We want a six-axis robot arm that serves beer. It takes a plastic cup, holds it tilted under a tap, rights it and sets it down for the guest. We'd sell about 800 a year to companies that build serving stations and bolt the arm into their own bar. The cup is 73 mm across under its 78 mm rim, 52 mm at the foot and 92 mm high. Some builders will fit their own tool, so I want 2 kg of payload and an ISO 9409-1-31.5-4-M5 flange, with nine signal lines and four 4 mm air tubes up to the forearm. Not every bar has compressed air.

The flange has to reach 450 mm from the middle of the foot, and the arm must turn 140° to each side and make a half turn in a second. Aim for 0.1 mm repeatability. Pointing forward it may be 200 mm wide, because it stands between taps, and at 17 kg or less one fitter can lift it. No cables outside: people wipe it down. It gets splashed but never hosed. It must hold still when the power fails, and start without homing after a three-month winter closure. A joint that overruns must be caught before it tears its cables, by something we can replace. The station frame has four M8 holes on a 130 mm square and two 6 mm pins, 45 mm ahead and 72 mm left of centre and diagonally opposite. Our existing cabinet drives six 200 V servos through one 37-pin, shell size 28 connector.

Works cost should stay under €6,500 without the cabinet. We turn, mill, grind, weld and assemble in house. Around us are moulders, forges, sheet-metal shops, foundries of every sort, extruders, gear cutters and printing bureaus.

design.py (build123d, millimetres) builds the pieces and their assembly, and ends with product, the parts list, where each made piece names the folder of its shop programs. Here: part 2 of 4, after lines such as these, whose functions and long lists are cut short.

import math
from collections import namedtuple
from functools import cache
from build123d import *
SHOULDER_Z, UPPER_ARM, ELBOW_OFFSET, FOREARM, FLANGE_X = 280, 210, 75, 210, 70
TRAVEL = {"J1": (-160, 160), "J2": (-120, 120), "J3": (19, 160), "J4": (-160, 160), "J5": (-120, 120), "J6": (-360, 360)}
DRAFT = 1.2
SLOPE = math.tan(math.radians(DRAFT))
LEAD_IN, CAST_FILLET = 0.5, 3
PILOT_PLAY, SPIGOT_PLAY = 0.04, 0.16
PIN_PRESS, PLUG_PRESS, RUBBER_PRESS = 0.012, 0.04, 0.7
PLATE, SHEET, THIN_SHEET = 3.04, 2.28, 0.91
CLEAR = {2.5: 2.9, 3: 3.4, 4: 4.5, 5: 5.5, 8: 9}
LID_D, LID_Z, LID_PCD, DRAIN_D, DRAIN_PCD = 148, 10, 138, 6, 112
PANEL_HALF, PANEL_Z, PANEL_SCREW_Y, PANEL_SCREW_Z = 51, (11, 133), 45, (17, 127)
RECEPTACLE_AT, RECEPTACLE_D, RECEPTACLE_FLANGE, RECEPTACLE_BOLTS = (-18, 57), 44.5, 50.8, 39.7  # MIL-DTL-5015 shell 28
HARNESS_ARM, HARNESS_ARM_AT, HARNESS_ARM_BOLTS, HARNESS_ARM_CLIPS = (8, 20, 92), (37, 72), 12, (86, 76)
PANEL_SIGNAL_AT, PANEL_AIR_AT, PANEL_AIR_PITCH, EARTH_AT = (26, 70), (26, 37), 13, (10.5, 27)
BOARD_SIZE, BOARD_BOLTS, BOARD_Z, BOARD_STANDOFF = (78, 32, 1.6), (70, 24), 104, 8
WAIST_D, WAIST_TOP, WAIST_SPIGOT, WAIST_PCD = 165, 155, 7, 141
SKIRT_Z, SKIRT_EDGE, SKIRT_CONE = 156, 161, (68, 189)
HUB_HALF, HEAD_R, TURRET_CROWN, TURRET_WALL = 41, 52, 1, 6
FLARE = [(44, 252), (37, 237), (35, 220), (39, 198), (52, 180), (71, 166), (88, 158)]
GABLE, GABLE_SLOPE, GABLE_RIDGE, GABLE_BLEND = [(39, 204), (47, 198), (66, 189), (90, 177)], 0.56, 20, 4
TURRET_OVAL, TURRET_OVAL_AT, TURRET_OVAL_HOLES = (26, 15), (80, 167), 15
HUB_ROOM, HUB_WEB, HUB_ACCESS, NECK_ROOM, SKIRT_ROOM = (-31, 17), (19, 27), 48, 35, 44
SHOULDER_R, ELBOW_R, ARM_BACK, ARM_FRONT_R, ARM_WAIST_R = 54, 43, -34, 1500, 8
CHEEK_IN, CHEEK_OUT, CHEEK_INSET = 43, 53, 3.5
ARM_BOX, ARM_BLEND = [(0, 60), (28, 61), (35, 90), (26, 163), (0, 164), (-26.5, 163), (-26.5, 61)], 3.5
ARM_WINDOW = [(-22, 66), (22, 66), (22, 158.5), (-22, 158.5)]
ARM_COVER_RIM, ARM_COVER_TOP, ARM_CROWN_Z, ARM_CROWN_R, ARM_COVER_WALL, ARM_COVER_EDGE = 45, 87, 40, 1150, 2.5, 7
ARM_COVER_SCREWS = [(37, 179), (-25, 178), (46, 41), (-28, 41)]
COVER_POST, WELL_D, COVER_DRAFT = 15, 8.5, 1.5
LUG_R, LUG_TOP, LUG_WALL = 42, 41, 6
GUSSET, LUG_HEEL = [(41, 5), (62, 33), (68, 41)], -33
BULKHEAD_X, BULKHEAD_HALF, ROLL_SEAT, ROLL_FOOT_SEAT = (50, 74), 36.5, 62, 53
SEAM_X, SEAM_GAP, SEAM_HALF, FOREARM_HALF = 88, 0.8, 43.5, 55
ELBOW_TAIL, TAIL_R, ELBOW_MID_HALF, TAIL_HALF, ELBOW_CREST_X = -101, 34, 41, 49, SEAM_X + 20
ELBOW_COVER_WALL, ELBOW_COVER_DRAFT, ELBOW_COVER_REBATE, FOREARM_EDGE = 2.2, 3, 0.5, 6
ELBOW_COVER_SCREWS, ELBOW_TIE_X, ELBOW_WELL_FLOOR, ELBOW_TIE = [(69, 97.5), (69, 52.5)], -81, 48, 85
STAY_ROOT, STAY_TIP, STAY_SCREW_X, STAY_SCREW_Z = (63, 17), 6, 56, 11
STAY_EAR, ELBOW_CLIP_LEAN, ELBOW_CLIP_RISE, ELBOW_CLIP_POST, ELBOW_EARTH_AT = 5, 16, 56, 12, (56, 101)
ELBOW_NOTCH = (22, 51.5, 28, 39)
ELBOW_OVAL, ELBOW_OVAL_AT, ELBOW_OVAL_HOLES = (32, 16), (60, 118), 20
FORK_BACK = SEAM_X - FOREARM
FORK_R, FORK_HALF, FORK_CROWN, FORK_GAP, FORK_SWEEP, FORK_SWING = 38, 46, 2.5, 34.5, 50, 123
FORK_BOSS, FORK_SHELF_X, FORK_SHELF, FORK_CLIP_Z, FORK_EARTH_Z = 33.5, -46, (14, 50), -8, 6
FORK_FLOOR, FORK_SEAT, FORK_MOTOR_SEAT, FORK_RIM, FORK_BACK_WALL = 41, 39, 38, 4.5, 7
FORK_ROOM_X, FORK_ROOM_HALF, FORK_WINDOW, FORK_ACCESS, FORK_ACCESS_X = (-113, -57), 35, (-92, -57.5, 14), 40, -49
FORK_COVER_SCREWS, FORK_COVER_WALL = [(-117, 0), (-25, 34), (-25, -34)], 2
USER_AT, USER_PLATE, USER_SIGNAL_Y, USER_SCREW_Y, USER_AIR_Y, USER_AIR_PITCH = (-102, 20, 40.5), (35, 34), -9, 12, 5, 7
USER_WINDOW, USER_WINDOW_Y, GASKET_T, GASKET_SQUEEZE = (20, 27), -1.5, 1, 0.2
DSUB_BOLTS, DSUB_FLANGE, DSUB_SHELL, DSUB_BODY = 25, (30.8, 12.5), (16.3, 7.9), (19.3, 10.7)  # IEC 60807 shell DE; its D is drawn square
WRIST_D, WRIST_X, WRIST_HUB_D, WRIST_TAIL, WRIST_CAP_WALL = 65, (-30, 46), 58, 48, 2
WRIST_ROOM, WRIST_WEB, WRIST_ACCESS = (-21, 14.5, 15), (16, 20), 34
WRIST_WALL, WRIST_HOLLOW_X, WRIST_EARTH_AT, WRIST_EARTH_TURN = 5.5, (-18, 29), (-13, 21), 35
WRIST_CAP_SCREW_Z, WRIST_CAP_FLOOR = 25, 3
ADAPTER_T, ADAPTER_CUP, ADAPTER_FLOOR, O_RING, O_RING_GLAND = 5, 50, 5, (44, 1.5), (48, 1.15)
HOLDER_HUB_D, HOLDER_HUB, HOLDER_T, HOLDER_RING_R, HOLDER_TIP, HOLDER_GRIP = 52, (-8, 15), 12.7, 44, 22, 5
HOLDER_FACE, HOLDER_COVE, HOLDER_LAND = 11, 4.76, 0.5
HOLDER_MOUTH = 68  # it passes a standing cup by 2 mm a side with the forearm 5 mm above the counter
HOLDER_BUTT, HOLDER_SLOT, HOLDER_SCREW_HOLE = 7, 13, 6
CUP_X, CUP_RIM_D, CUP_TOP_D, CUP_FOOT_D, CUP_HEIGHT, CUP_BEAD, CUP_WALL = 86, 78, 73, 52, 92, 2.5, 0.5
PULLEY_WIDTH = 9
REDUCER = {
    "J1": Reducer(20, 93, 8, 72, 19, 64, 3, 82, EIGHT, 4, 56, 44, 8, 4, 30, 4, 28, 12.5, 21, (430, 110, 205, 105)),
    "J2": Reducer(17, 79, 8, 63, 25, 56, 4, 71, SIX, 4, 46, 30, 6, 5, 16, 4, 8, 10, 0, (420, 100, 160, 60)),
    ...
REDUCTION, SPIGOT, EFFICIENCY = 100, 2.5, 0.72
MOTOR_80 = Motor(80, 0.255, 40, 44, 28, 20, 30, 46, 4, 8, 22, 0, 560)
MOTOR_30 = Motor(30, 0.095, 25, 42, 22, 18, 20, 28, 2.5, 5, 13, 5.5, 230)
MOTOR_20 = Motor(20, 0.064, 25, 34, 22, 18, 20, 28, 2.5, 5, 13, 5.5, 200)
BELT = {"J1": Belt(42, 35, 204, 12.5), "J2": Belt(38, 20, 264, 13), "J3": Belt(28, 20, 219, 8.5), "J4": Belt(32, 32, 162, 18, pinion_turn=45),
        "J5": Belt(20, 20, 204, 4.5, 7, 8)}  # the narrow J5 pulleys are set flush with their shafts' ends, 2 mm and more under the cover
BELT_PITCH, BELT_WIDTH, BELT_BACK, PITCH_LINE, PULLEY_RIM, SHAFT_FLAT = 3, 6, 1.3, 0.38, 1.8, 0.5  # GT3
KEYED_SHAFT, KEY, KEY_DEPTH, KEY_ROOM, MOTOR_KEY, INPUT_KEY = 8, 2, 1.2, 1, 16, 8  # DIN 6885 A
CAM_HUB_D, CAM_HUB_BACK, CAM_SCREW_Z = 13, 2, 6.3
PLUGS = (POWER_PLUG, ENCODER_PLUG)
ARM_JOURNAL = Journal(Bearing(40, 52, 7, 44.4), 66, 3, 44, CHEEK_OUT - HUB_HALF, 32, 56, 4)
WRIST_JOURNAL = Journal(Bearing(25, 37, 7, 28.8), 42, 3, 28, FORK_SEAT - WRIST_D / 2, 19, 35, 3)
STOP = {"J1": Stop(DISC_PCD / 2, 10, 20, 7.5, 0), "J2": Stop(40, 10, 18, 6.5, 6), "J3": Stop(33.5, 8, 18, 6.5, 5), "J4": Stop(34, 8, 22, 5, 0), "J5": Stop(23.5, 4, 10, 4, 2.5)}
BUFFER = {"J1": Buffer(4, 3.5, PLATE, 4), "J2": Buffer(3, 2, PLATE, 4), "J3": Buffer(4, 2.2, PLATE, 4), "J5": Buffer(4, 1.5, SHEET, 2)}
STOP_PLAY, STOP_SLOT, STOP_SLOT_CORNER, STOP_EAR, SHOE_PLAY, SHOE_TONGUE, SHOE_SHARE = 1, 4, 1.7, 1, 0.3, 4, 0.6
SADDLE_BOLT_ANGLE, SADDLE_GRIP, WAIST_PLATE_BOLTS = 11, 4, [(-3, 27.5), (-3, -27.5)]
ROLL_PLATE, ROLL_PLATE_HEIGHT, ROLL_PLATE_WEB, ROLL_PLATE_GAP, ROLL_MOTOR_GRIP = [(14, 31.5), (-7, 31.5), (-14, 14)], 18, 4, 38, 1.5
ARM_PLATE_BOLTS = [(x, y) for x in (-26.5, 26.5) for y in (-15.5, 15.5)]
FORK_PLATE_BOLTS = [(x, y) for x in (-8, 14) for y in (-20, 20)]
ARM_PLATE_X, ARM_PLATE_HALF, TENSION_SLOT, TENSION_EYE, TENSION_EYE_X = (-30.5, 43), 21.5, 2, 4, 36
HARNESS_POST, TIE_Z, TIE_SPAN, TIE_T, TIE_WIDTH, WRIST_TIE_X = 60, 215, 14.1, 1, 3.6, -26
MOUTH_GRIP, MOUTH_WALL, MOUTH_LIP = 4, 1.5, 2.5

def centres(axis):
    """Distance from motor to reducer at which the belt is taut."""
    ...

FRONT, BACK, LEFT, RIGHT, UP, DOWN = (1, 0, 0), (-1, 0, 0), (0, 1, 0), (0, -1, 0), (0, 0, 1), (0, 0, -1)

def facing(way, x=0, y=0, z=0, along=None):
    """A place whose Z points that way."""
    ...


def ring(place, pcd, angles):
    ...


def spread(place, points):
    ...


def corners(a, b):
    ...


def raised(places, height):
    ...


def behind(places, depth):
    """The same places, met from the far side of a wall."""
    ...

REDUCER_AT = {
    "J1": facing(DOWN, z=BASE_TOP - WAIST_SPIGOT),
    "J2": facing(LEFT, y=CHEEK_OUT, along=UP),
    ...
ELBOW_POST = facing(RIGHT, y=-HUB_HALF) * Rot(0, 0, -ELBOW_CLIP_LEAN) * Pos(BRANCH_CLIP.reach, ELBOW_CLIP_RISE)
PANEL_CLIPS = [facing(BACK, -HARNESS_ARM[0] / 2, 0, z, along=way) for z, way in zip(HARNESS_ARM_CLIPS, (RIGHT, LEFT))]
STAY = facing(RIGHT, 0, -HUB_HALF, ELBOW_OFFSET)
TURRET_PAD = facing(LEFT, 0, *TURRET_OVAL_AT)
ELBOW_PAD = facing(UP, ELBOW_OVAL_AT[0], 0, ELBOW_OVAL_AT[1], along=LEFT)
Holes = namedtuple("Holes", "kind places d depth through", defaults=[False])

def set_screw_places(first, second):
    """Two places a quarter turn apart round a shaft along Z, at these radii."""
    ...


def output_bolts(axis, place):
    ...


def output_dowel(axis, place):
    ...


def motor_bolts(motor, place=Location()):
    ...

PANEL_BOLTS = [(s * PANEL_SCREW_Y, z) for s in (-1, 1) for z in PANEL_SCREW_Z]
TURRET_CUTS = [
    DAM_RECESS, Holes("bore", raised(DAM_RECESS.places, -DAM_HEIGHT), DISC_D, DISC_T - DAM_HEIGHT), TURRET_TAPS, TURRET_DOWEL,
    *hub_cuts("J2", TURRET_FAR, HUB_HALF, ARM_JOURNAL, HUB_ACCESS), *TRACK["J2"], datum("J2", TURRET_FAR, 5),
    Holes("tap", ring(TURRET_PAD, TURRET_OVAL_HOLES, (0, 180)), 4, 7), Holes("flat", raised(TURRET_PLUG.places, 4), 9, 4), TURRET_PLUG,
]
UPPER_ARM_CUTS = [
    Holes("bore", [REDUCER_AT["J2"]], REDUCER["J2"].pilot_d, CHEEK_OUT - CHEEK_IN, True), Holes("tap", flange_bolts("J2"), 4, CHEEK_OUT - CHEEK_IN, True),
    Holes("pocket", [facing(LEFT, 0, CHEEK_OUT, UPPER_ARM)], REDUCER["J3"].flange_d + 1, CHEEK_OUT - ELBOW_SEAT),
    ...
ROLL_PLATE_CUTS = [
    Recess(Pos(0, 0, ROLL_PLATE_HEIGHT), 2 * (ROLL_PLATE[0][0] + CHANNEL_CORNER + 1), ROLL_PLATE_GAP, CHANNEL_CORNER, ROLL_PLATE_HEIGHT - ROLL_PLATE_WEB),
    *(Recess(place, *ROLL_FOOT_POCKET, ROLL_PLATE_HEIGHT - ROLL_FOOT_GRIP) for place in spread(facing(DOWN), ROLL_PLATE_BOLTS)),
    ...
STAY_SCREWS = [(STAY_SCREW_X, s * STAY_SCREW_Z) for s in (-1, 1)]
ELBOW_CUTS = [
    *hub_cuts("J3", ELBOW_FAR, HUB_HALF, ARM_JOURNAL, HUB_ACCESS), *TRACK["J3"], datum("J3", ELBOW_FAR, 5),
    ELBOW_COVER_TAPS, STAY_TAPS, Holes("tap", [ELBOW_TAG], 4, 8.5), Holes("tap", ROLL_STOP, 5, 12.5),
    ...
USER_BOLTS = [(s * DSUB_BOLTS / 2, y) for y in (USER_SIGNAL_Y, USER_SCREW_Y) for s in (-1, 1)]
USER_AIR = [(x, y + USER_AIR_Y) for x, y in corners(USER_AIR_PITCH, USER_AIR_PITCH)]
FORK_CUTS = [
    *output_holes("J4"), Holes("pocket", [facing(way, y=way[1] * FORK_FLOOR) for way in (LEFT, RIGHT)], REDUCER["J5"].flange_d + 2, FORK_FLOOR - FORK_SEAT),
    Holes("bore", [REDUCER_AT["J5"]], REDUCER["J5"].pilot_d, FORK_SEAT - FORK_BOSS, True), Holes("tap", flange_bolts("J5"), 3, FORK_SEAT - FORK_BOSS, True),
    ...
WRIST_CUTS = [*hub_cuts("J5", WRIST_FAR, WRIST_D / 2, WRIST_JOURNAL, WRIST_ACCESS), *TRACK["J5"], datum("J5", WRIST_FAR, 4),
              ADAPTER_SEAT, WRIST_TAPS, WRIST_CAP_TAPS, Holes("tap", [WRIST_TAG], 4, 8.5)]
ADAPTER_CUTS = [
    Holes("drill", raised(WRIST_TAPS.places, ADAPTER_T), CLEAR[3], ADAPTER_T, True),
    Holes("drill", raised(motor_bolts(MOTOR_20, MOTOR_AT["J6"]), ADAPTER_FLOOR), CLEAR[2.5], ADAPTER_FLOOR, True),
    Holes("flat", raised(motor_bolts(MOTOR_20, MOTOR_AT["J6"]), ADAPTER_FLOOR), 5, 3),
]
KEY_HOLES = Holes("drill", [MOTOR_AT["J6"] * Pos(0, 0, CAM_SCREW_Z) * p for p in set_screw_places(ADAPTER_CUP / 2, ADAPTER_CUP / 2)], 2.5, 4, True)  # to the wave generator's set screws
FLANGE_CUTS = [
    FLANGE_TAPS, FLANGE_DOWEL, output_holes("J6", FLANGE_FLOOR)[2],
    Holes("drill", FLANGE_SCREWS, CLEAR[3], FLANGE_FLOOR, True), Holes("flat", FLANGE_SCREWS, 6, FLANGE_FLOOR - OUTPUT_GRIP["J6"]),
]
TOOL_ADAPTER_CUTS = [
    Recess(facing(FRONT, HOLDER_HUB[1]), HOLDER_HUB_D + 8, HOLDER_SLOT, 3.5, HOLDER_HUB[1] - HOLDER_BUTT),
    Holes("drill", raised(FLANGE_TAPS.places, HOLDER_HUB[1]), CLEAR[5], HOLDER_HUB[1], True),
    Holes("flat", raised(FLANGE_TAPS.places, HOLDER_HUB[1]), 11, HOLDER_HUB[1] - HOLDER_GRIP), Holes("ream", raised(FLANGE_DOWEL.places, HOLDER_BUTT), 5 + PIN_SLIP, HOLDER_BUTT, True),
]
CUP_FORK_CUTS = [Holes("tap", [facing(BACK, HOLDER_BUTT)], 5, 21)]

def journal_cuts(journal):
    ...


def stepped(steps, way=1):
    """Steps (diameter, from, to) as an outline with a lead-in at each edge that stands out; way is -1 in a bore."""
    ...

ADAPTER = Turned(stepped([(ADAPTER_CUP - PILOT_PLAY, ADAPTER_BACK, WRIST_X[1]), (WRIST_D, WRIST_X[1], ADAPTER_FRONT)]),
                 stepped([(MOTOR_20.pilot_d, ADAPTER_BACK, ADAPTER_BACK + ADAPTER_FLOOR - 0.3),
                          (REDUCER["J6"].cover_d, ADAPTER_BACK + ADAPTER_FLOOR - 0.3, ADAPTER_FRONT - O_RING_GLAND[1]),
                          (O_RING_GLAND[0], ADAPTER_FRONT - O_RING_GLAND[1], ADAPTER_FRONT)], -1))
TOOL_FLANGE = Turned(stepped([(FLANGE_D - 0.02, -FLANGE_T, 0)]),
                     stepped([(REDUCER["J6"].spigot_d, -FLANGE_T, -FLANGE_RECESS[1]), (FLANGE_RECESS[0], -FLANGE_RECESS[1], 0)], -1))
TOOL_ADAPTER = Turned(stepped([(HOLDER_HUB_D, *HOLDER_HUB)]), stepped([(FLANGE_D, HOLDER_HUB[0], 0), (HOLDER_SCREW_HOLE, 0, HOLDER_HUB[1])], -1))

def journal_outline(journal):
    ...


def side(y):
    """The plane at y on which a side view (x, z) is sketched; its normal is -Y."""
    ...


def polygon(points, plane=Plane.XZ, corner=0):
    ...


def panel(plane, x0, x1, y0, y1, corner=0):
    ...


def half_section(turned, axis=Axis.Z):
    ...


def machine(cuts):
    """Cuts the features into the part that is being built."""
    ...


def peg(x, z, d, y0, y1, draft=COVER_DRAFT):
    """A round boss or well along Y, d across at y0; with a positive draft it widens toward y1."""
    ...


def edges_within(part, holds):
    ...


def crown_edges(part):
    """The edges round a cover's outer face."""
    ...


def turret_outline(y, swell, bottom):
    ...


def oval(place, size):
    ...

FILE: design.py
@cache
def turret_skin(stock=0):
    half, bottom, rim = HUB_HALF + stock, SKIRT_Z - 2 * stock, WAIST_D / 2
    with BuildPart() as gable:
        for y, z in GABLE:
            with BuildSketch(side(y)) as section:
                Polygon((0, z), (-100, z - 100 * GABLE_SLOPE), (100, z - 100 * GABLE_SLOPE), align=None)
                fillet(section.vertices().sort_by(Axis.Y)[-1], GABLE_RIDGE)
        loft()
    with BuildPart() as skin:
        loft([turret_outline(y, swell, bottom - 2) for y, swell in ((-HUB_HALF, 0), (0, TURRET_CROWN), (HUB_HALF, 0))], ruled=True)
        add([gable.part, gable.part.mirror(Plane.XZ)])
        revolve(polygon([(0, bottom), (rim, bottom), (rim, SKIRT_EDGE), SKIRT_CONE, (SKIRT_CONE[0], 2 * SHOULDER_Z), (0, 2 * SHOULDER_Z)]), Axis.Z, mode=Mode.INTERSECT)
        extrude(oval(TURRET_PAD, [s + 1 for s in TURRET_OVAL]), -10)
        extrude(oval(TURRET_PAD, [s + 1 for s in TURRET_OVAL]), 5, mode=Mode.SUBTRACT)
        roots = edges_within(skin.part, lambda p: abs(abs(p.Y) - HUB_HALF) < 0.01 and p.Z < GABLE[0][1])
        fillet([edge for edge in roots if abs(edge.center().X) < HUB_HALF + 0.5 and abs(edge.tangent_at(0.5).Z) < 0.6], GABLE_BLEND)
        if stock:
            for way in (-1, 1):
                add(peg(0, SHOULDER_Z, 2 * HEAD_R - 1, way * HUB_HALF, way * half, -5))
    return skin.part


@cache
def turret_room(reach=0):
    neck = [(x - TURRET_WALL, z - 2) for x, z in FLARE[1:4]] + [(SKIRT_ROOM, FLARE[4][1] - 4), (SKIRT_ROOM, SKIRT_Z - reach)]
    with BuildPart() as throat:
        extrude(polygon(neck + [(-x, z) for x, z in neck[::-1]], corner=5), NECK_ROOM, both=True)
        fillet(throat.edges().filter_by(Plane.XZ), CAST_FILLET)
        Cylinder(SKIRT_ROOM + 4, 2 * SHOULDER_Z, mode=Mode.INTERSECT)
    with BuildPart() as room:
        with BuildSketch(side(HUB_ROOM[1])) as head:
            with Locations((0, SHOULDER_Z)):
                Circle(HEAD_R - TURRET_WALL)
            with Locations((0, SHOULDER_Z - HEAD_R)):
                Rectangle(2 * neck[1][0] - 2, HEAD_R)
            fillet(head.vertices().sort_by(Axis.Y)[:4], 5)
        extrude(amount=HUB_ROOM[1] - HUB_ROOM[0])
        fillet(room.edges().filter_by(Plane.XZ), CAST_FILLET)
        add(throat.part)
    return room.part


@cache
def make_turret():
    with BuildPart() as turret:
        add(turret_skin())
        add(turret_room(), mode=Mode.SUBTRACT)
        machine(TURRET_CUTS)
    return turret.part


# ---------------------------------------------------------------- upper arm
def arm_outline(y, inset):
    """Two round ends, joined by a long arc in front and a set-in straight behind."""
    lower, upper = ARM_FRONT_R - SHOULDER_R, ARM_FRONT_R - ELBOW_R
    z = (UPPER_ARM**2 + lower**2 - upper**2) / (2 * UPPER_ARM)
    pivot = Vector(-math.sqrt(lower**2 - z**2), z)
    low, high = [pivot + (Vector(0, end) - pivot).normalized() * (ARM_FRONT_R - inset) for end in (0, UPPER_ARM)]
    big, small, back = SHOULDER_R - inset, ELBOW_R - inset, ARM_BACK + inset
    waists = [(back, UPPER_ARM - math.sqrt(small**2 - back**2)), (back, math.sqrt(big**2 - back**2))]
    with BuildSketch(side(y)) as outline:
        with BuildLine():
            RadiusArc(low, high, inset - ARM_FRONT_R)
            ThreePointArc(high, (0, UPPER_ARM + small), waists[0])
            Line(*waists)
            ThreePointArc(waists[1], (0, -big), low)
        make_face()
        fillet(outline.vertices().group_by(Axis.X)[0], ARM_WAIST_R + inset)
    return outline.sketch


def drafted(sketch, way, height, draft):
    """A prism that narrows along way."""
    face = sketch.face()
    return Solid.extrude_taper(face if face.normal_at().dot(Vector(way)) > 0 else -face, Vector(way) * height, draft)


@cache
def upper_arm_skin(stock=0):
    with BuildPart() as skin:
        extrude(arm_outline(0, CHEEK_INSET - stock), CHEEK_OUT + 2 * stock, both=True)
        wide = CHEEK_IN + SLOPE * SHOULDER_R
        gap = [(0, CHEEK_IN), (SHOULDER_R, wide), (SHOULDER_R, -wide), (0, -CHEEK_IN), (-SHOULDER_R, -wide), (-SHOULDER_R, wide)]
        extrude(polygon(gap, Plane.XY), 2 * UPPER_ARM, both=True, mode=Mode.SUBTRACT)
        extrude(polygon(ARM_BOX, corner=6), CHEEK_OUT - 2, both=True)
        fillet(skin.edges(Select.NEW), ARM_BLEND)
    return skin.part


@cache
def upper_arm_room(reach=0):
    with BuildPart() as room:
        extrude(polygon(ARM_WINDOW, corner=2.5), CHEEK_OUT + reach, both=True)
    return room.part


@cache
def make_upper_arm():
    with BuildPart() as arm:
        add(upper_arm_skin())
        add(upper_arm_room(), mode=Mode.SUBTRACT)
        machine(UPPER_ARM_CUTS)
    return arm.part


@cache
def arm_cover_skin(inset=0):
    with BuildPart() as skin:
        add(drafted(arm_outline(ARM_COVER_RIM, inset), LEFT, ARM_COVER_TOP - ARM_COVER_RIM + 2, COVER_DRAFT))
        with BuildSketch(Plane.YZ):
            with Locations((ARM_COVER_TOP - ARM_CROWN_R, ARM_CROWN_Z)):
                add(Rot(0, 0, 180) * Face(Wire.make_circle(ARM_CROWN_R - inset)))
        extrude(amount=2 * SHOULDER_R, both=True, mode=Mode.INTERSECT)
        chamfer(crown_edges(skin.part), ARM_COVER_EDGE - 0.6 * inset)
        fillet([e for e in skin.edges() if min(v.Y for v in e.vertices()) > ARM_COVER_RIM + 1 and abs(e.tangent_at(0.5).Y) < 0.4], 5 - inset)
    return skin.part


def arm_cover_wells():
    """Bosses under the screw wells, the wells, and the holes in their floors."""
    seat, out = CHEEK_OUT + COVER_POST, ARM_COVER_TOP + 2
    return ([peg(x, z, WELL_D + 4, seat, out) for x, z in ARM_COVER_SCREWS],
            [peg(x, z, WELL_D, seat + ARM_COVER_WALL, out) for x, z in ARM_COVER_SCREWS],
            [peg(x, z, CLEAR[3], seat, seat + ARM_COVER_WALL) for x, z in ARM_COVER_SCREWS])


@cache
def arm_cover_room():
    with BuildPart() as room:
        add(arm_cover_skin(ARM_COVER_WALL))
        add(arm_cover_wells()[0], mode=Mode.SUBTRACT)
    return room.part


@cache
def make_left_arm_cover():
    _, wells, holes = arm_cover_wells()
    with BuildPart() as cover:
        add(arm_cover_skin())
        add(arm_cover_room(), mode=Mode.SUBTRACT)
        add(wells + holes, mode=Mode.SUBTRACT)
    return cover.part


@cache
def make_right_arm_cover():
    with BuildPart() as cover:
        mirror(make_left_arm_cover(), Plane.XZ)
    return cover.part


# ---------------------------------------------------------------- elbow
def lug_outline(y, grow=0):
    with BuildSketch(side(y)) as outline:
        Circle(LUG_R + grow)
        gusset = [(x + 1.5 * grow, z) for x, z in GUSSET]
        Polygon((0, 0), *gusset, (LUG_HEEL - grow, LUG_TOP), (-LUG_R - grow + 1.5, 9), align=None)
    return outline.sketch


@cache
def elbow_skin(stock=0):
    with BuildSketch(side(0)) as outline:
        add(side(0).to_local_coords(lug_outline(0)))
        add(panel(Plane.XY, BULKHEAD_X[0], BULKHEAD_X[1] + stock + 1, ELBOW_OFFSET - BULKHEAD_HALF, ELBOW_OFFSET + BULKHEAD_HALF))
    with BuildPart() as skin:
        add(drafted(outline.sketch, LEFT, HUB_HALF + stock, DRAFT))
        mirror(about=Plane.XZ)
        extrude(oval(ELBOW_PAD * Pos(0, 0, stock), ELBOW_OVAL), -8 - stock)
        if not stock:
            split(bisect_by=Plane.YZ.offset(BULKHEAD_X[1]), keep=Keep.BOTTOM)
    return skin.part


@cache
def elbow_room(reach=10):
    inner = LUG_R - LUG_WALL
    with BuildPart() as room:
        with BuildSketch(side(HUB_ROOM[1])) as outline:
            Circle(inner)
            Polygon((-27, 0), (inner - 6, 0), (inner + 8, 22), (inner + 8, LUG_TOP + reach), (-27, LUG_TOP + reach), align=None)
            fillet(outline.vertices().sort_by(Axis.Y)[-5:], 5)
        extrude(amount=HUB_ROOM[1] - HUB_ROOM[0])
        fillet(room.edges().filter_by(Plane.XZ), CAST_FILLET)
    return room.part


@cache
def make_elbow_housing():
    with BuildPart() as housing:
        add(elbow_skin())
        add(elbow_room(), mode=Mode.SUBTRACT)
        machine(ELBOW_CUTS)
    return housing.part


def elbow_outline(y, inset):
    nose, radius, far = ELBOW_TAIL + TAIL_R, TAIL_R - inset, ELBOW_CREST_X
    lean = math.radians(9)
    top = [(nose - radius * math.sin(lean), radius * math.cos(lean)), (0, ELBOW_MID_HALF - inset), (far, SEAM_HALF - inset)]
    with BuildSketch(side(y)) as outline:
        with BuildLine():
            for way in (-1, 1):
                Spline([(x, ELBOW_OFFSET + way * z) for x, z in top], tangents=[(math.cos(lean), way * math.sin(lean)), (1, 0)])
            ThreePointArc((top[0][0], ELBOW_OFFSET + top[0][1]), (nose - radius, ELBOW_OFFSET), (top[0][0], ELBOW_OFFSET - top[0][1]))
            Line((far, ELBOW_OFFSET + top[2][1]), (far, ELBOW_OFFSET - top[2][1]))
        make_face()
    return outline.sketch


@cache
def elbow_cover_skin(inset=0):
    """One half of the elbow's shell, with a flat end wall at the seam."""
    far = ELBOW_CREST_X
    with BuildPart() as skin:
        add(drafted(elbow_outline(0, inset), LEFT, FOREARM_HALF + 2, ELBOW_COVER_DRAFT))
        with BuildSketch():
            with BuildLine():
                flank = TangentArc((far, FOREARM_HALF - inset), (ELBOW_TAIL - 1, TAIL_HALF - inset), tangent=(-1, 0))
                Polyline(flank @ 1, (ELBOW_TAIL - 1, -1), (far, -1), flank @ 0)
            make_face()
        extrude(amount=2 * ELBOW_OFFSET, dir=UP, mode=Mode.INTERSECT)
        split(bisect_by=Plane.YZ.offset(SEAM_X + 10), keep=Keep.BOTTOM)
        chamfer(crown_edges(skin.part).sort_by(Axis.X)[:-1], FOREARM_EDGE - 0.6 * inset)
        fillet([e for e in skin.edges() if min(v.Y for v in e.vertices()) > 1 and e.center().X < SEAM_X and abs(e.tangent_at(0.5).Y) < 0.4], 4 - inset)
        split(bisect_by=Plane((SEAM_X - SEAM_GAP - inset, 0, 0), z_dir=(1, SLOPE / 2, 0)), keep=Keep.BOTTOM)
    return skin.part


def elbow_cover_wells():
    """Bosses, wells and holes; the two in front go down to the housing, the one behind meets the stay or its tie."""
    out, tie = FOREARM_HALF + 2, HUB_HALF + PLATE
    floors = [(x, z, ELBOW_WELL_FLOOR, HUB_HALF) for x, z in ELBOW_COVER_SCREWS] + [(ELBOW_TIE_X, ELBOW_OFFSET, tie + 2, tie)]
    return ([peg(x, z, WELL_D + 3, floor - 2, out) for x, z, floor, _ in floors] + [peg(x, z, 7.5, foot, floor) for x, z, floor, foot in floors[:2]],
            [peg(x, z, WELL_D, floor, out) for x, z, floor, _ in floors],
            [peg(x, z, CLEAR[3], foot, floor, 1) for x, z, floor, foot in floors])


@cache
def elbow_cover_windows():
    """Ways for the lug, for the upper arm's cover as the elbow folds, for the oval pad, and for the J4 unit and stop pin; the fork hides the last at every angle."""
    with BuildPart() as rebate:  # with its twin it makes the groove along the top and round the tail
        extrude(polygon([(ELBOW_TAIL - 1, 0), (LUG_HEEL, 0), (0, LUG_TOP), (SEAM_X, ELBOW_OFFSET), (SEAM_X, 2 * ELBOW_OFFSET), (ELBOW_TAIL - 1, 2 * ELBOW_OFFSET)], side(ELBOW_COVER_REBATE)),
                2 * ELBOW_COVER_REBATE)
        add(drafted(elbow_outline(2 * ELBOW_COVER_REBATE, ELBOW_COVER_REBATE), RIGHT, 4 * ELBOW_COVER_REBATE, ELBOW_COVER_DRAFT), mode=Mode.SUBTRACT)
    with BuildPart() as windows:
        add(rebate.part)
        extrude(polygon([(-LUG_R + 1, 20), (GUSSET[1][0] - 6, 20), (GUSSET[2][0] + 3, LUG_TOP), (LUG_HEEL, LUG_TOP + 4)], side(-1)), -HUB_HALF - 1.5, taper=COVER_DRAFT)
        folded = Rot(0, 90 - TRAVEL["J3"][1] - BUFFER["J3"].overrun, 0) * Pos(0, 0, -UPPER_ARM)
        extrude(folded * arm_outline(FOREARM_HALF + 2, -1.5), FOREARM_HALF + 2 - HUB_HALF, taper=COVER_DRAFT)
        add(drafted(panel(side(HUB_HALF), *ELBOW_NOTCH, 1), LEFT, FOREARM_HALF + 2 - HUB_HALF, COVER_DRAFT))
        extrude(oval(ELBOW_PAD * Pos(0, 0, 2), [s + 1.6 for s in ELBOW_OVAL]), -8)
        with BuildSketch(Plane(facing(BACK, SEAM_X, 0, ELBOW_OFFSET, along=RIGHT))):
            Circle(STOP["J4"].radius + STOP["J4"].pin / 2 + STOP_PLAY)
        extrude(amount=2 * ELBOW_COVER_WALL)
    return windows.part


@cache
def elbow_cover_room():
    with BuildPart() as room:
        add(elbow_cover_skin(ELBOW_COVER_WALL))
        add(elbow_cover_wells()[0], mode=Mode.SUBTRACT)
    return room.part


@cache
def make_left_elbow_cover():
    _, wells, holes = elbow_cover_wells()
    with BuildPart() as cover:
        add(elbow_cover_skin())
        add(elbow_cover_room(), mode=Mode.SUBTRACT)
        add(elbow_cover_windows(), mode=Mode.SUBTRACT)
        add(wells + holes, mode=Mode.SUBTRACT)
    return cover.part


@cache
def make_right_elbow_cover():
    with BuildPart() as cover:
        mirror(make_left_elbow_cover(), Plane.XZ)
    return cover.part


# ---------------------------------------------------------------- fork
def fork_outline(y, inset=0, back=FORK_BACK):
    radius, half = FORK_R - inset, SEAM_HALF - FORK_CROWN - inset
    lean = 2 * math.atan((half - radius) / -FORK_BACK)
    x, z = radius * math.sin(lean), radius * math.cos(lean)
    with BuildSketch(side(y)) as outline:
        with BuildLine():
            ThreePointArc((x, -z), (radius, 0), (x, z))
            for way in (-1, 1):
                TangentArc((x, way * z), (back, way * half), tangent=(-z, way * x))
            Line((back, half), (back, -half))
        make_face()
    return outline.sketch


@cache
def fork_skin(stock=0):
    back = FORK_BACK - 2 * stock
    with BuildPart() as skin:
        loft([fork_outline(y, -swell, back) for y, swell in ((-FORK_HALF, 0), (0, FORK_CROWN), (FORK_HALF, 0))])
        for way in (LEFT, RIGHT):
            if stock:
                add(drafted(fork_outline(way[1] * FORK_HALF, 0, back), way, stock, 5))
            with BuildSketch(side(way[1] * FORK_FLOOR), mode=Mode.PRIVATE) as tray:
                add(side(0).to_local_coords(fork_outline(0, FORK_RIM, FORK_ROOM_X[0])))
                with Locations(*FORK_COVER_SCREWS[1:]):
                    Circle(5, mode=Mode.SUBTRACT)
                fillet([v for v in tray.vertices() if v.X < 0 and abs(v.Y) > FORK_COVER_SCREWS[1][1] + 0.01], 4)
            add(drafted(tray.sketch, way, FORK_HALF - FORK_FLOOR + stock + 1, -3), mode=Mode.SUBTRACT)
    return skin.part


@cache
def fork_gap(stock=0):
    """What the wrist sweeps between the cheeks, to beyond its stops; a milled boss on each cheek faces its hub."""
    limit, far = FORK_SWING, 90
    with BuildPart() as gap:
        revolve(polygon([(0, -FORK_GAP), (far, -FORK_GAP), (far, FORK_GAP), (0, FORK_GAP)], Plane.XY.rotated((0, -limit, 0))), Axis.Y, 2 * limit)
        for way in (-1, 1):
            with BuildSketch(Plane(Rot(0, way * limit, 0) * facing(FRONT))):
                Circle(FORK_GAP)
            extrude(amount=far)
        edge = math.sqrt(FORK_SWEEP**2 - FORK_GAP**2)
        with BuildSketch():
            with BuildLine():
                tail = ThreePointArc((edge, -FORK_GAP), (FORK_SWEEP, 0), (edge, FORK_GAP))
                Polyline(tail @ 1, (0, FORK_GAP), (0, -FORK_GAP), tail @ 0)
            make_face()
        revolve(axis=Axis.Y)
        add([peg(0, 0, WRIST_HUB_D, way * (FORK_BOSS - stock), way * (FORK_GAP + 1), 3) for way in (-1, 1)], mode=Mode.SUBTRACT)
    return gap.part


@cache
def fork_room(reach=0):
    with BuildPart() as room:
        extrude(panel(side(FORK_BOSS), FORK_ROOM_X[0] + 0.5, FORK_ROOM_X[1], -FORK_ROOM_HALF, FORK_ROOM_HALF, 5), FORK_BOSS + FORK_FLOOR + reach)
        for way in (-1, 1):
            extrude(polygon([(FORK_ROOM_X[1] + 1, way * 14.5), (FORK_ROOM_X[1] + 1, way * 37), (FORK_ROOM_X[1] - 14, way * 37)]), 2 * FORK_HALF, both=True, mode=Mode.SUBTRACT)
        extrude(panel(side(FORK_BOSS), *FORK_WINDOW[:2], -FORK_WINDOW[2], FORK_WINDOW[2], 3), FORK_BOSS - FORK_FLOOR - reach)
    return room.part


@cache
def make_fork():
    with BuildPart() as fork:
        add(fork_skin())
        add(fork_gap(), mode=Mode.SUBTRACT)
        add(fork_room(), mode=Mode.SUBTRACT)
        machine(FORK_CUTS)
    return fork.part


@cache
def fork_cover_skin(inset=0):
    with BuildPart() as skin:
        add(drafted(fork_outline(FORK_HALF, inset, FORK_BACK + inset), LEFT, FOREARM_HALF - FORK_HALF - inset, ELBOW_COVER_DRAFT))
        chamfer(crown_edges(skin.part).sort_by(Axis.X)[1:], FOREARM_EDGE - 0.6 * inset)
        fillet([e for e in skin.edges() if e.center().Y > FORK_HALF + 1 and e.center().X > FORK_BACK + 10 and abs(e.tangent_at(0.5).Y) < 0.1], 3.5 - inset)
    return skin.part


def fork_cover_wells():
    """The wells are notches, open to the cover's edge."""
    bosses, wells = [], []
    for x, z in FORK_COVER_SCREWS:
        outward = Vector(0, math.copysign(5, z)) if z else Vector(-5, 0)
        for found, d, y in ((bosses, WELL_D + 3, FORK_HALF), (wells, WELL_D - 0.5, FORK_HALF + FORK_COVER_WALL + 1)):
            with BuildSketch(side(y)) as notch:
                SlotCenterPoint(Vector(x, z) + outward, (x, z), d)
            found.append(drafted(notch.sketch, LEFT, 12, -COVER_DRAFT))
    return bosses, wells, [peg(x, z, CLEAR[3], FORK_HALF, FORK_HALF + FORK_COVER_WALL + 1) for x, z in FORK_COVER_SCREWS]


@cache
def fork_cover_room():
    with BuildPart() as room:
        add(fork_cover_skin(FORK_COVER_WALL))
        add(fork_cover_wells()[0], mode=Mode.SUBTRACT)
    return room.part


@cache
def make_fork_cover():
    _, wells, holes = fork_cover_wells()
    with BuildPart() as cover:
        add(fork_cover_skin())
        add(fork_cover_room(), mode=Mode.SUBTRACT)
        add(wells + holes, mode=Mode.SUBTRACT)
    return cover.part


# ---------------------------------------------------------------- wrist
@cache
def wrist_skin(stock=0):
    with BuildPart() as skin:
        with BuildSketch(Plane(facing(FRONT, WRIST_X[0] - 2 * stock, along=UP))):
            Circle(WRIST_D / 2)
        extrude(amount=WRIST_X[1] - WRIST_X[0] + 4 * stock)
        with BuildSketch(side(0)):
            Circle(WRIST_HUB_D / 2)
        extrude(amount=WRIST_D / 2 + 2 * stock + 1, both=True)
        if not stock:
            Box(2 * WRIST_D, WRIST_D, 2 * WRIST_D, mode=Mode.INTERSECT)
    return skin.part


@cache
def wrist_room(reach=0):
    with BuildPart() as room:
        with BuildSketch(Plane.YZ.offset(WRIST_HOLLOW_X[0])) as hollow:
            Circle(WRIST_D / 2 - WRIST_WALL)
            add(panel(Plane.XY, *WRIST_ROOM[:2], -WRIST_D, WRIST_D), mode=Mode.INTERSECT)
            fillet(hollow.vertices(), 4)
        extrude(amount=WRIST_HOLLOW_X[1] - WRIST_HOLLOW_X[0])
        fillet(room.faces().filter_by(Axis.X).edges(), CAST_FILLET)
        extrude(panel(Plane.YZ.offset(WRIST_X[0] - reach), *WRIST_ROOM[:2], -WRIST_ROOM[2], WRIST_ROOM[2], 4), WRIST_X[1] - WRIST_X[0] + 2 * reach)
    return room.part


@cache
def make_wrist_body():
    with BuildPart() as body:
        add(wrist_skin())
        add(wrist_room(), mode=Mode.SUBTRACT)
        machine(WRIST_CUTS)
    return body.part


@cache
def wrist_cap_skin(inset=0):
    """The cap's axis is Y, with the wrist's centre at the origin."""
    rim, radius, reach = -WRIST_X[0], WRIST_D / 2 - inset, WRIST_TAIL - inset
    with BuildPart() as skin:
        with BuildSketch() as section:
            with BuildLine():
                dome = RadiusArc((radius - 0.3, math.sqrt(reach**2 - (radius - 0.3) ** 2)), (0, reach), -reach)
                Polyline(dome @ 1, (0, rim), (radius, rim), dome @ 0)
            make_face()
            fillet(section.vertices().sort_by(Axis.X)[-2], 5 - inset)
        revolve(axis=Axis.Y)
    return skin.part


def wrist_cap_wells():
    rim, spots = -WRIST_X[0], (-WRIST_CAP_SCREW_Z, WRIST_CAP_SCREW_Z)
    return ([peg(0, z, WELL_D + 3.4, rim, WRIST_TAIL) for z in spots], [peg(0, z, WELL_D - 0.5, rim + WRIST_CAP_FLOOR, WRIST_TAIL) for z in spots],
            [peg(0, z, CLEAR[3], rim, rim + WRIST_CAP_FLOOR) for z in spots])


@cache
def wrist_cap_room():
    with BuildPart() as room:
        add(wrist_cap_skin(WRIST_CAP_WALL))
        add(wrist_cap_wells()[0], mode=Mode.SUBTRACT)
    return room.part


@cache
def make_wrist_cap():
    _, wells, holes = wrist_cap_wells()
    with BuildPart() as cap:
        add(wrist_cap_skin())
        add(wrist_cap_room(), mode=Mode.SUBTRACT)
        add(wells + holes, mode=Mode.SUBTRACT)
    return cap.part


@cache
def make_wrist_adapter():
    with BuildPart() as adapter:
        revolve(half_section(ADAPTER, Axis.X), Axis.X)
        machine([*ADAPTER_CUTS, KEY_HOLES])
    return adapter.part

@cache
def make_tool_flange():
    with BuildPart() as flange:
        revolve(half_section(TOOL_FLANGE, Axis.X), Axis.X)
        machine(FLANGE_CUTS)
    return flange.part


def journal_part(journal):
    with BuildPart() as part:
        revolve(half_section(journal_outline(journal)), Axis.Z)
        machine(journal_cuts(journal))
    return part.part


@cache
def make_arm_journal():
    return journal_part(ARM_JOURNAL)


@cache
def make_wrist_journal():
    return journal_part(WRIST_JOURNAL)


# ---------------------------------------------------------------- tool
def cup_radius(depth):
    return CUP_TOP_D / 2 - (CUP_TOP_D - CUP_FOOT_D) / 2 * depth / CUP_HEIGHT


@cache
def make_tool_adapter():
    with BuildPart() as adapter:
        revolve(half_section(TOOL_ADAPTER, Axis.X), Axis.X)
        for way in (-1, 1):
            extrude(panel(Plane.XZ, HOLDER_FACE, HOLDER_HUB_D, way * (HOLDER_SLOT / 2 + HOLDER_LAND), way * HOLDER_HUB_D, HOLDER_COVE), HOLDER_HUB_D, both=True, mode=Mode.SUBTRACT)
        machine(TOOL_ADAPTER_CUTS)
    return adapter.part


@cache
def make_cup_fork():
    with BuildPart() as fork:
        with BuildSketch() as blade:
            with Locations((CUP_X, 0)):
                Circle(HOLDER_RING_R)
            add(polygon(both_sides([(HOLDER_BUTT, HOLDER_HUB_D / 2 - 2), (CUP_X - 12, HOLDER_RING_R - 2)]), Plane.XY))
            with Locations((CUP_X, 0)):
                Circle(cup_radius(0) + 0.3, mode=Mode.SUBTRACT)
                Rectangle(HOLDER_RING_R, HOLDER_MOUTH, align=(Align.MIN, Align.CENTER), mode=Mode.SUBTRACT)
            with Locations((CUP_X + HOLDER_TIP, 0)):
                Rectangle(HOLDER_RING_R, 3 * HOLDER_RING_R, align=(Align.MIN, Align.CENTER), mode=Mode.SUBTRACT)
            fillet(blade.vertices().group_by(Axis.X)[-1], 1.5)
        extrude(amount=HOLDER_T / 2, both=True)
        machine(CUP_FORK_CUTS)
    return fork.part


@cache
def make_cup():
    top, foot = cup_radius(0), cup_radius(CUP_HEIGHT)
    with BuildPart() as cup:
        revolve(polygon([(0, -CUP_HEIGHT), (foot, -CUP_HEIGHT), (top, 0), (CUP_RIM_D / 2, 0), (CUP_RIM_D / 2, CUP_BEAD), (top - CUP_WALL, CUP_BEAD),
                         (top - CUP_WALL, 0), (foot - CUP_WALL, CUP_WALL - CUP_HEIGHT), (0, CUP_WALL - CUP_HEIGHT)]), Axis.Z)
        fillet(cup.edges().group_by(Axis.Z)[-1], 1.2)
    return cup.part


# ---------------------------------------------------------------- sheet pieces, tubes and board
PLATE_TOP = facing(UP, z=PLATE)
PANEL_AIR = [(PANEL_AIR_AT[0] + x, PANEL_AIR_AT[1] + y) for x, y in corners(PANEL_AIR_PITCH, PANEL_AIR_PITCH)]
PANEL_JACKS = [(PANEL_SIGNAL_AT[0], PANEL_SIGNAL_AT[1] + s * DSUB_BOLTS / 2) for s in (-1, 1)]
RECEPTACLE_SPOTS = [(RECEPTACLE_AT[0] + x, RECEPTACLE_AT[1] + y) for x, y in corners(RECEPTACLE_BOLTS, RECEPTACLE_BOLTS)]
BOARD_SPOTS = [(x, BOARD_Z + y) for x, y in corners(*BOARD_BOLTS)]
HARNESS_ARM_SPOTS = [(HARNESS_ARM_AT[0], HARNESS_ARM_AT[1] + s * HARNESS_ARM_BOLTS / 2) for s in (-1, 1)]
HARNESS_ARM_CUTS = [Holes("tap", ring(facing(DOWN), HARNESS_ARM_BOLTS, (90, 270)), 3, 8), Holes("tap", PANEL_CLIPS, 3, HARNESS_ARM[0], True)]
CONNECTOR_PANEL_CUTS = [Holes("tap", spread(PLATE_TOP, [*PANEL_AIR, *PANEL_JACKS, *RECEPTACLE_SPOTS]), 3, PLATE, True),
                        Holes("drill", spread(PLATE_TOP, [*BOARD_SPOTS, EARTH_AT]), 4.2, PLATE, True)]
USER_PLATE_CUTS = [Holes("tap", spread(PLATE_TOP, USER_AIR), 3, PLATE, True), Holes("drill", spread(PLATE_TOP, USER_BOLTS), 3.2, PLATE, True)]


@cache
def make_connector_panel():
    with BuildPart() as plate:
        with BuildSketch():
            add(panel(Plane.XY, -PANEL_HALF, PANEL_HALF, *PANEL_Z, 5))
            with Locations(*PANEL_BOLTS):
                Circle(CLEAR[4] / 2, mode=Mode.SUBTRACT)
            with Locations(*HARNESS_ARM_SPOTS):
                Circle(CLEAR[3] / 2, mode=Mode.SUBTRACT)
            with Locations(RECEPTACLE_AT):
                Circle(RECEPTACLE_D / 2 - 1, mode=Mode.SUBTRACT)
            with Locations(PANEL_SIGNAL_AT):
                RectangleRounded(DSUB_BODY[1] + 0.6, DSUB_BODY[0] + 0.6, 2, mode=Mode.SUBTRACT)
        extrude(amount=PLATE)
        machine(CONNECTOR_PANEL_CUTS)
    return plate.part


@cache
def make_harness_arm():
    """It stands on the connector panel and holds the harness, so that neither the waist nor a hand pulls on the contacts."""
    with BuildPart() as arm:
        Box(*HARNESS_ARM, align=(Align.CENTER, Align.CENTER, Align.MIN))
        machine(HARNESS_ARM_CUTS)
    return arm.part


@cache
def make_bottom_lid():
    with BuildPart() as lid:
        with BuildSketch():
            Circle(LID_D / 2)
            with PolarLocations(LID_PCD / 2, 4, 45):
                Circle(CLEAR[4] / 2, mode=Mode.SUBTRACT)
            with PolarLocations(DRAIN_PCD / 2, 3, 60):
                Circle(DRAIN_D / 2, mode=Mode.SUBTRACT)
        extrude(amount=SHEET)
    return lid.part


@cache
def make_user_plate():
    with BuildPart() as plate:
        with BuildSketch():
            RectangleRounded(*USER_PLATE, 3)
            with Locations((0, USER_SIGNAL_Y)):
                RectangleRounded(DSUB_BODY[0] + 0.6, DSUB_BODY[1] + 0.6, 2, mode=Mode.SUBTRACT)
        extrude(amount=PLATE)
        machine(USER_PLATE_CUTS)
    return plate.part


@cache
def make_user_gasket():
    with BuildPart() as gasket:
        with BuildSketch():
            RectangleRounded(*USER_PLATE, 3)
            with Locations((0, USER_WINDOW_Y)):
                RectangleRounded(*USER_WINDOW, 3.5, mode=Mode.SUBTRACT)
            with Locations(*USER_BOLTS):
                Circle(CLEAR[3] / 2, mode=Mode.SUBTRACT)
        extrude(amount=GASKET_T)
    return gasket.part


def motor_plate(motor, outline, slots, slot_angle, thickness=SHEET):
    """It carries a motor by pilot and screws, and slides in its slots to tighten the belt."""
    with BuildPart() as plate:
        with BuildSketch():
            add(polygon(outline, Plane.XY, 2.5))
            Circle(motor.pilot_d / 2 + 0.15, mode=Mode.SUBTRACT)
            with Locations(*motor_bolts(motor)):
                Circle(CLEAR[motor.screw] / 2, mode=Mode.SUBTRACT)
            with Locations(*slots[0]):
                SlotCenterToCenter(TENSION_SLOT, CLEAR[slots[1]], slot_angle, mode=Mode.SUBTRACT)
        extrude(amount=thickness)
    return plate.part


def both_sides(points):
    return points + [(x, -y) for x, y in points[::-1]]


@cache
def make_waist_motor_plate():
    return motor_plate(MOTOR_80, both_sides([(21, 21), (7, 33), (-12, 33), (-21, 21)]), (WAIST_PLATE_BOLTS, 4), 0, PLATE)


@cache
def make_arm_motor_plate():
    """It leads the motor's heat into the cheek; a spring gauge hooks into its eye to set the belt."""
    with BuildPart() as plate:
        add(motor_plate(MOTOR_80, both_sides([(x, ARM_PLATE_HALF) for x in ARM_PLATE_X]), (ARM_PLATE_BOLTS, 3), 90, PLATE))
        with Locations((TENSION_EYE_X, 0)):
            Hole(TENSION_EYE / 2)
    return plate.part


def roll_plate_outline(z):
    return polygon(both_sides(ROLL_PLATE), Plane.XY.offset(z), 2.5)


@cache
def make_roll_motor_plate():
    """Its two feet straddle the pulley, lead the motor's heat into the bulkhead, and slide there to tighten the belt."""
    with BuildPart() as plate:
        extrude(roll_plate_outline(0), ROLL_PLATE_HEIGHT)
        machine(ROLL_PLATE_CUTS)
    return plate.part


@cache
def make_fork_motor_plate():
    return motor_plate(MOTOR_30, both_sides([(21.5, 24.5), (-15.5, 24.5)]), (FORK_PLATE_BOLTS, 3), 0)


@cache
def make_elbow_stay():
    """It carries the tail of the elbow's covers and, on an ear, the harness clip."""
    x, y, _ = (STAY.inverse() * ELBOW_POST).position
    with BuildPart() as stay:
        with BuildSketch():
            add(polygon(both_sides([STAY_ROOT, (ELBOW_TIE_X - STAY_TIP, STAY_TIP)]), Plane.XY, 3))
            SlotCenterPoint((x, y / 2), (x, y), 2 * STAY_EAR)
            with Locations(*STAY_SCREWS):
                Circle(CLEAR[4] / 2, mode=Mode.SUBTRACT)
            with Locations((ELBOW_TIE_X, 0), (x, y)):
                Circle(CLEAR[3] / 2 + 0.2, mode=Mode.SUBTRACT)
        extrude(amount=PLATE)
    return stay.part


def stop_tee(axis, tongue, width, thickness):
    """Its head lies against the back of a track's slot, and its tongue points along the groove."""
    with BuildPart() as tee:
        with BuildSketch():
            RectangleRounded(STOP_SLOT - SHOE_PLAY, STOP[axis].pin + STOP_PLAY + 2 * STOP_EAR - SHOE_PLAY, STOP_SLOT_CORNER, align=(Align.MIN, Align.CENTER))
            with Locations((STOP_SLOT / 2, 0)):
                Rectangle(STOP_SLOT / 2 + tongue, width, align=(Align.MIN, Align.CENTER))
        extrude(amount=thickness)
    return tee.part


@cache
def make_stop_shoe(axis):
    return stop_tee(axis, SHOE_TONGUE, SHOE_SHARE * STOP[axis].pin, BUFFER[axis].shoe_t)


@cache
def make_stop_pad(axis):
    return stop_tee(axis, SHOE_TONGUE + BUFFER[axis].stroke, STOP[axis].pin - STOP_PLAY, BUFFER[axis].pad_t)


def oval_plate(size, holes):
    with BuildPart() as plate:
        with BuildSketch():
            Ellipse(size[0] / 2, size[1] / 2)
            with GridLocations(holes, 0, 2, 1):
                Circle(CLEAR[4] / 2, mode=Mode.SUBTRACT)
        extrude(amount=THIN_SHEET)
    return plate.part


@cache
def make_turret_oval():
    return oval_plate(TURRET_OVAL, TURRET_OVAL_HOLES)


@cache
def make_elbow_oval():
    return oval_plate(ELBOW_OVAL, ELBOW_OVAL_HOLES)


Guide = namedtuple("Guide", "d wall start end")
GUIDE = {axis: Guide(unit.bore - 1, 0.5, -unit.body - 1 - SPIGOT - ahead, unit.flange_t + unit.cover_t + unit.shaft + 2 + MOUTH_GRIP)
         for axis, unit, ahead in (("J1", REDUCER["J1"], MOUTH_GRIP + 1), ("J4", REDUCER["J4"], 0))}


def tube(outside, inside, start, end, edge=0):
    with BuildPart() as part:
        with BuildSketch(Plane.XY.offset(start)):
            Circle(outside / 2)
            if inside:
                Circle(inside / 2, mode=Mode.SUBTRACT)
        extrude(amount=end - start)
        if edge:
            chamfer(part.edges().filter_by(GeomType.CIRCLE).group_by(SortBy.RADIUS)[-1], edge)
    return part.part


def cable_guide(guide):
    """It keeps the harness off the fast shaft of a hollow reducer."""
    return tube(guide.d, guide.d - 2 * guide.wall, guide.start, guide.end)


@cache
def make_waist_cable_guide():
    return cable_guide(GUIDE["J1"])


@cache
def make_roll_cable_guide():
    return cable_guide(GUIDE["J4"])


@cache
def make_encoder_board():
    with BuildPart() as board:
        with BuildSketch():
            Rectangle(*BOARD_SIZE[:2])
            with GridLocations(*BOARD_BOLTS, 2, 2):
                Circle(1.6, mode=Mode.SUBTRACT)
        extrude(amount=BOARD_SIZE[2])
    return board.part


# ---------------------------------------------------------------- bought drives
def reducer_levels(unit):
    """Heights of the output face, the back of the output bearing, and the input cover's face."""
    face = -unit.body - 1
    return face, face + (11 if unit.out_screw > 3 else 9), unit.flange_t + unit.cover_t


def flexspline_taps(axis):
    face, back, _ = reducer_levels(REDUCER[axis])
    return Holes("tap", behind(output_bolts(axis, Pos(0, 0, face)), 0), REDUCER[axis].out_screw, back - face - 2, True)


@cache
def reducer_case(axis):
    unit = REDUCER[axis]
    (face, back, top), r = reducer_levels(unit), unit.out_d / 2 + 0.05
    outside = [(unit.flange_d / 2, 0), (unit.flange_d / 2, unit.flange_t), (unit.cover_d / 2 - 0.02, unit.flange_t), (unit.cover_d / 2 - 0.02, top - LEAD_IN), (unit.cover_d / 2 - LEAD_IN, top)]
    if unit.body:
        outside = stepped([(unit.pilot_d - PILOT_PLAY, -unit.body, 0), (unit.flange_d, 0, 2)])[:3] + outside
    hole = unit.shaft_d / 2 + 0.05 if unit.shaft else r - 1.5  # without a shaft of its own, it is open for the wave generator
    inside = [(hole, top), (hole, top - 2), (r - 1, top - 2), (r - 1, top - 8), (r, top - 8), (r, back - 1), (r + 2, back - 3), (r, back - 5), (r, face + 3.5), (r + 2.45, face + 3.5), (r + 2.45, face + 1)]
    with BuildPart() as case:
        revolve(polygon(outside + inside), Axis.Z)
        machine([Holes("drill", ring(Pos(0, 0, unit.flange_t), unit.pcd, unit.angles), CLEAR[unit.screw], unit.flange_t, True)])
    return case.part


@cache
def make_circular_spline(axis):
    with BuildPart() as spline:
        split(reducer_case(axis), Plane.XY.offset(reducer_levels(REDUCER[axis])[1]), Keep.TOP)
    return spline.part


@cache
def make_output_bearing(axis):
    with BuildPart() as bearing:
        split(reducer_case(axis), Plane.XY.offset(reducer_levels(REDUCER[axis])[1]), Keep.BOTTOM)
    return bearing.part


@cache
def make_lip_seal(axis):
    unit = REDUCER[axis]
    return tube(unit.out_d + 5, unit.out_d, -unit.body, 2.5 - unit.body)


@cache
def make_flexspline(axis):
    unit = REDUCER[axis]
    (face, back, top), r, bore = reducer_levels(unit), unit.out_d / 2, GUIDE[axis].d / 2 + 0.05 if unit.bore else 0
    spigot = stepped([(unit.spigot_d - 0.02, face - SPIGOT, face), (unit.out_d, face, back)])[:5]
    cup = [(r, back - 5), (r + 2, back - 3), (r, back - 1), (r, back), (r - 1, back), (r - 1, top - 2.5), (r - 1.6, top - 2.5), (r - 1.6, back), (bore, back), (bore, face - SPIGOT)]
    with BuildPart() as flexspline:
        revolve(polygon(spigot + cup), Axis.Z)
        machine([flexspline_taps(axis), Holes("flat", behind(output_dowel(axis, Pos(0, 0, face)), 0), unit.dowel, unit.dowel + 1)])
    return flexspline.part


def key_place(shaft_end, length):
    return facing(FRONT, KEYED_SHAFT / 2 - KEY_DEPTH, 0, shaft_end - 1 - length / 2, along=UP)


@cache
def make_key(length):
    with BuildPart() as key:
        with BuildSketch():
            SlotOverall(length, KEY)
        extrude(amount=KEY)
    return key.part


def shaft_seats(d, start, end, key):
    """What is cut from a shaft's end: a flat and, a quarter turn on, a keyway or a second flat."""
    with BuildPart() as flat:
        extrude(panel(side(SHAFT_FLAT - d / 2), -d, d, start, end), 1, dir=RIGHT)
    return [flat.part, key_place(end, key) * make_key(key) if d == KEYED_SHAFT else Rot(0, 0, 90) * flat.part]


CAM_TAPS = Holes("tap", [REDUCER_AT["J6"].inverse() * p for p in raised(KEY_HOLES.places, (CAM_HUB_D - ADAPTER_CUP) / 2)], 3, (CAM_HUB_D - MOTOR_20.shaft_d) / 2, True)


@cache
def make_wave_generator(axis):
    """On its own input shaft, or with a hub for the motor's."""
    unit = REDUCER[axis]
    top, cam = reducer_levels(unit)[2], unit.out_d / 2 - 1.65
    hub, bore, end = (unit.shaft_d / 2, unit.bore / 2, top + unit.shaft) if unit.shaft else (CAM_HUB_D / 2, unit.shaft_d / 2 + 0.01, top + CAM_HUB_BACK)
    with BuildPart() as generator:
        revolve(polygon([(bore, top - 8), (cam, top - 8), (cam, top - 3), (hub, top - 3), (hub, end - 0.3), (hub - 0.3, end), (bore, end)]), Axis.Z)
        if unit.shaft:
            add(shaft_seats(unit.shaft_d, BELT[axis].height, end, INPUT_KEY), mode=Mode.SUBTRACT)
        else:
            machine([CAM_TAPS._replace(depth=CAM_TAPS.depth + 1)])
    return generator.part


def motor_length(motor):
    return motor.stator + motor.brake + motor.encoder


def motor_taps(motor):
    return Holes("tap", motor_bolts(motor), motor.screw, 2 * motor.screw + 1, True)


def motor_sockets(motor):
    """On the encoder's cap: power and brake, then signals. X points out of each."""
    out = Pos(motor.size / 2, 0, motor.outlet) if motor.outlet else Rot(0, 90, 0)
    return [Pos(0, way * (motor.size / 2 - 7), -motor_length(motor)) * out for way in (-1, 1)]


def socket_outline(plug, place, tight=0):
    """One corner is cut off as the key."""
    wide, high = plug.socket[1] - tight, plug.socket[2] - tight
    return polygon(corners(wide, high)[:3] + [(1.5 - wide / 2, high / 2), (-wide / 2, high / 2 - 1.5)], Plane(place * facing(FRONT)))


def motor_can(motor, front, length, room_d):
    with BuildPart() as can:
        with BuildSketch(Plane.XY.offset(front)) as square:
            Rectangle(motor.size, motor.size)
            chamfer(square.vertices(), motor.size / 16)
        extrude(amount=-length)
        add(tube(room_d + 0.6, 0, front - length + 4, front - 4), mode=Mode.SUBTRACT)
        add(tube(motor.shaft_d + 0.06, 0, 2 - motor_length(motor), 0), mode=Mode.SUBTRACT)
    return can.part


@cache
def make_stator(motor):
    with BuildPart() as stator:
        add(motor_can(motor, 0, motor.stator, motor.size / 2))
        add(tube(motor.pilot_d - 0.02, motor.shaft_d + 0.06, -1, 2, 0.3))
        machine([motor_taps(motor)])
    return stator.part


@cache
def make_brake(motor):
    with BuildPart() as brake:
        add(motor_can(motor, -motor.stator, motor.brake, motor.pilot_d))
        add(tube(motor.pilot_d + 1, motor.shaft_d + 4, 4 - motor.stator - motor.brake, -motor.stator - 8.3))
    return brake.part


@cache
def make_encoder(motor):
    with BuildPart() as encoder:
        add(motor_can(motor, -motor.stator - motor.brake, motor.encoder, motor.pilot_d))
        for plug, place in zip(PLUGS, motor_sockets(motor)):
            extrude(socket_outline(plug, place), plug.socket[0], dir=Plane(place).x_dir)
    return encoder.part


@cache
def make_rotor(motor):
    code_disc = -motor.stator - motor.brake - 7
    with BuildPart() as rotor:
        add(tube(motor.shaft_d, 0, 3 - motor_length(motor), motor.shaft, 0.3))
        add(tube(motor.size / 2, 0, 4.3 - motor.stator, -4.3))
        add(tube(motor.pilot_d, 0, -motor.stator - 8, -motor.stator - 4.3))
        add(tube(motor.pilot_d - 2, 0, code_disc - 1, code_disc))
        add(shaft_seats(motor.shaft_d, 3, motor.shaft, MOTOR_KEY), mode=Mode.SUBTRACT)
    return rotor.part


@cache
def make_plug(size):
    with BuildPart() as plug:
        Box(*size.body, align=(Align.MIN, Align.CENTER, Align.CENTER))
        chamfer(plug.faces().sort_by(Axis.X)[-1].edges(), 0.8)
        extrude(socket_outline(size, Location(), PLUG_PRESS), size.socket[0], dir=FRONT, mode=Mode.SUBTRACT)
    return plug.part


def tip_radius(teeth):
    return teeth * BELT_PITCH / math.tau - PITCH_LINE


def pulley_taps(teeth, bore):
    return Holes("tap", set_screw_places(tip_radius(teeth), tip_radius(teeth)), 3, tip_radius(teeth) - bore / 2, True)


@cache
def make_pulley(teeth, bore, flanged=False, width=PULLEY_WIDTH):
    """Only the motor's pulley has flanges, so that the belt slides onto the reducer's from the side."""
    tip, inner, outer = tip_radius(teeth), BELT_WIDTH / 2 + 0.5, width / 2
    with BuildPart() as pulley:
        with BuildSketch():
            Circle(tip)
            with PolarLocations(tip - 0.25, teeth):
                Circle(0.9, mode=Mode.SUBTRACT)
        extrude(amount=inner if flanged else outer, both=True)
        if flanged:
            add([tube(2 * (tip + PULLEY_RIM), 0, inner, outer), tube(2 * (tip + PULLEY_RIM), 0, -outer, -inner)])
        Hole(bore / 2 + 0.01)
        if bore == KEYED_SHAFT:
            Box(bore / 2 + KEY_ROOM, KEY + 0.02, width, align=(Align.MIN, Align.CENTER, Align.CENTER), mode=Mode.SUBTRACT)
        machine([pulley_taps(teeth, bore - 1.5)])
    return pulley.part


def band(big, small, span, thickness, width):
    """It lies round two circles of these radii, span apart along X."""
    u = (big - small) / span
    v = math.sqrt(1 - u * u)
    with BuildPart() as belt:
        with BuildSketch():
            for a, b, mode in ((big + thickness, small + thickness, Mode.ADD), (big, small, Mode.SUBTRACT)):
                with BuildLine():
                    ThreePointArc((a * u, a * v), (-a, 0), (a * u, -a * v))
                    ThreePointArc((span + b * u, -b * v), (span + b, 0), (span + b * u, b * v))
                    for way in (-1, 1):
                        Line((a * u, way * a * v), (span + b * u, way * b * v))
                make_face(mode=mode)
        extrude(amount=width / 2, both=True)
    return belt.part


@cache
def make_belt(axis):  # a toothed belt, drawn by its back alone
    return band(tip_radius(BELT[axis].wheel), tip_radius(BELT[axis].pinion), centres(axis), BELT_BACK, BELT_WIDTH)


@cache
def make_inner_ring(bearing):  # the two rings meet, without balls and seals
    return tube(bearing.split, bearing.bore, 0, bearing.width)


@cache
def make_outer_ring(bearing):
    return tube(bearing.outside, bearing.split + 0.1, 0, bearing.width, 0.3)


# ---------------------------------------------------------------- standard parts
HEADS = {"ISO4762": {2.5: (4.5, 2.5, 2), 3: (5.5, 3, 2.5), 4: (7, 4, 3), 5: (8.5, 5, 4)}, "ISO7380": {3: (5.7, 1.65, 2), 4: (7.6, 2.2, 2.5)}}
SCREW_COLLAR = (6.9, 0.7)  # ISO 7380-2 M3
NUTS = {3: (5.5, 2.4), 4: (7, 3.2)}
Post = namedtuple("Post", "d flats length stud")
SHORT_POST, JACK_POST, TIE_POST = Post(3, 5.5, COVER_POST, 5), Post(3, 4.8, 5, 10), Post(3, 6, ELBOW_TIE, 0)
TALL_POST, CLIP_POST = Post(4, 7, HARNESS_POST, 7), Post(3, 5.5, ELBOW_CLIP_POST, 6)


def hexagon(flats, z):
    with BuildSketch(Plane.XY.offset(z)) as sketch:
        RegularPolygon(flats / 2, 6, major_radius=False)
    return sketch.sketch
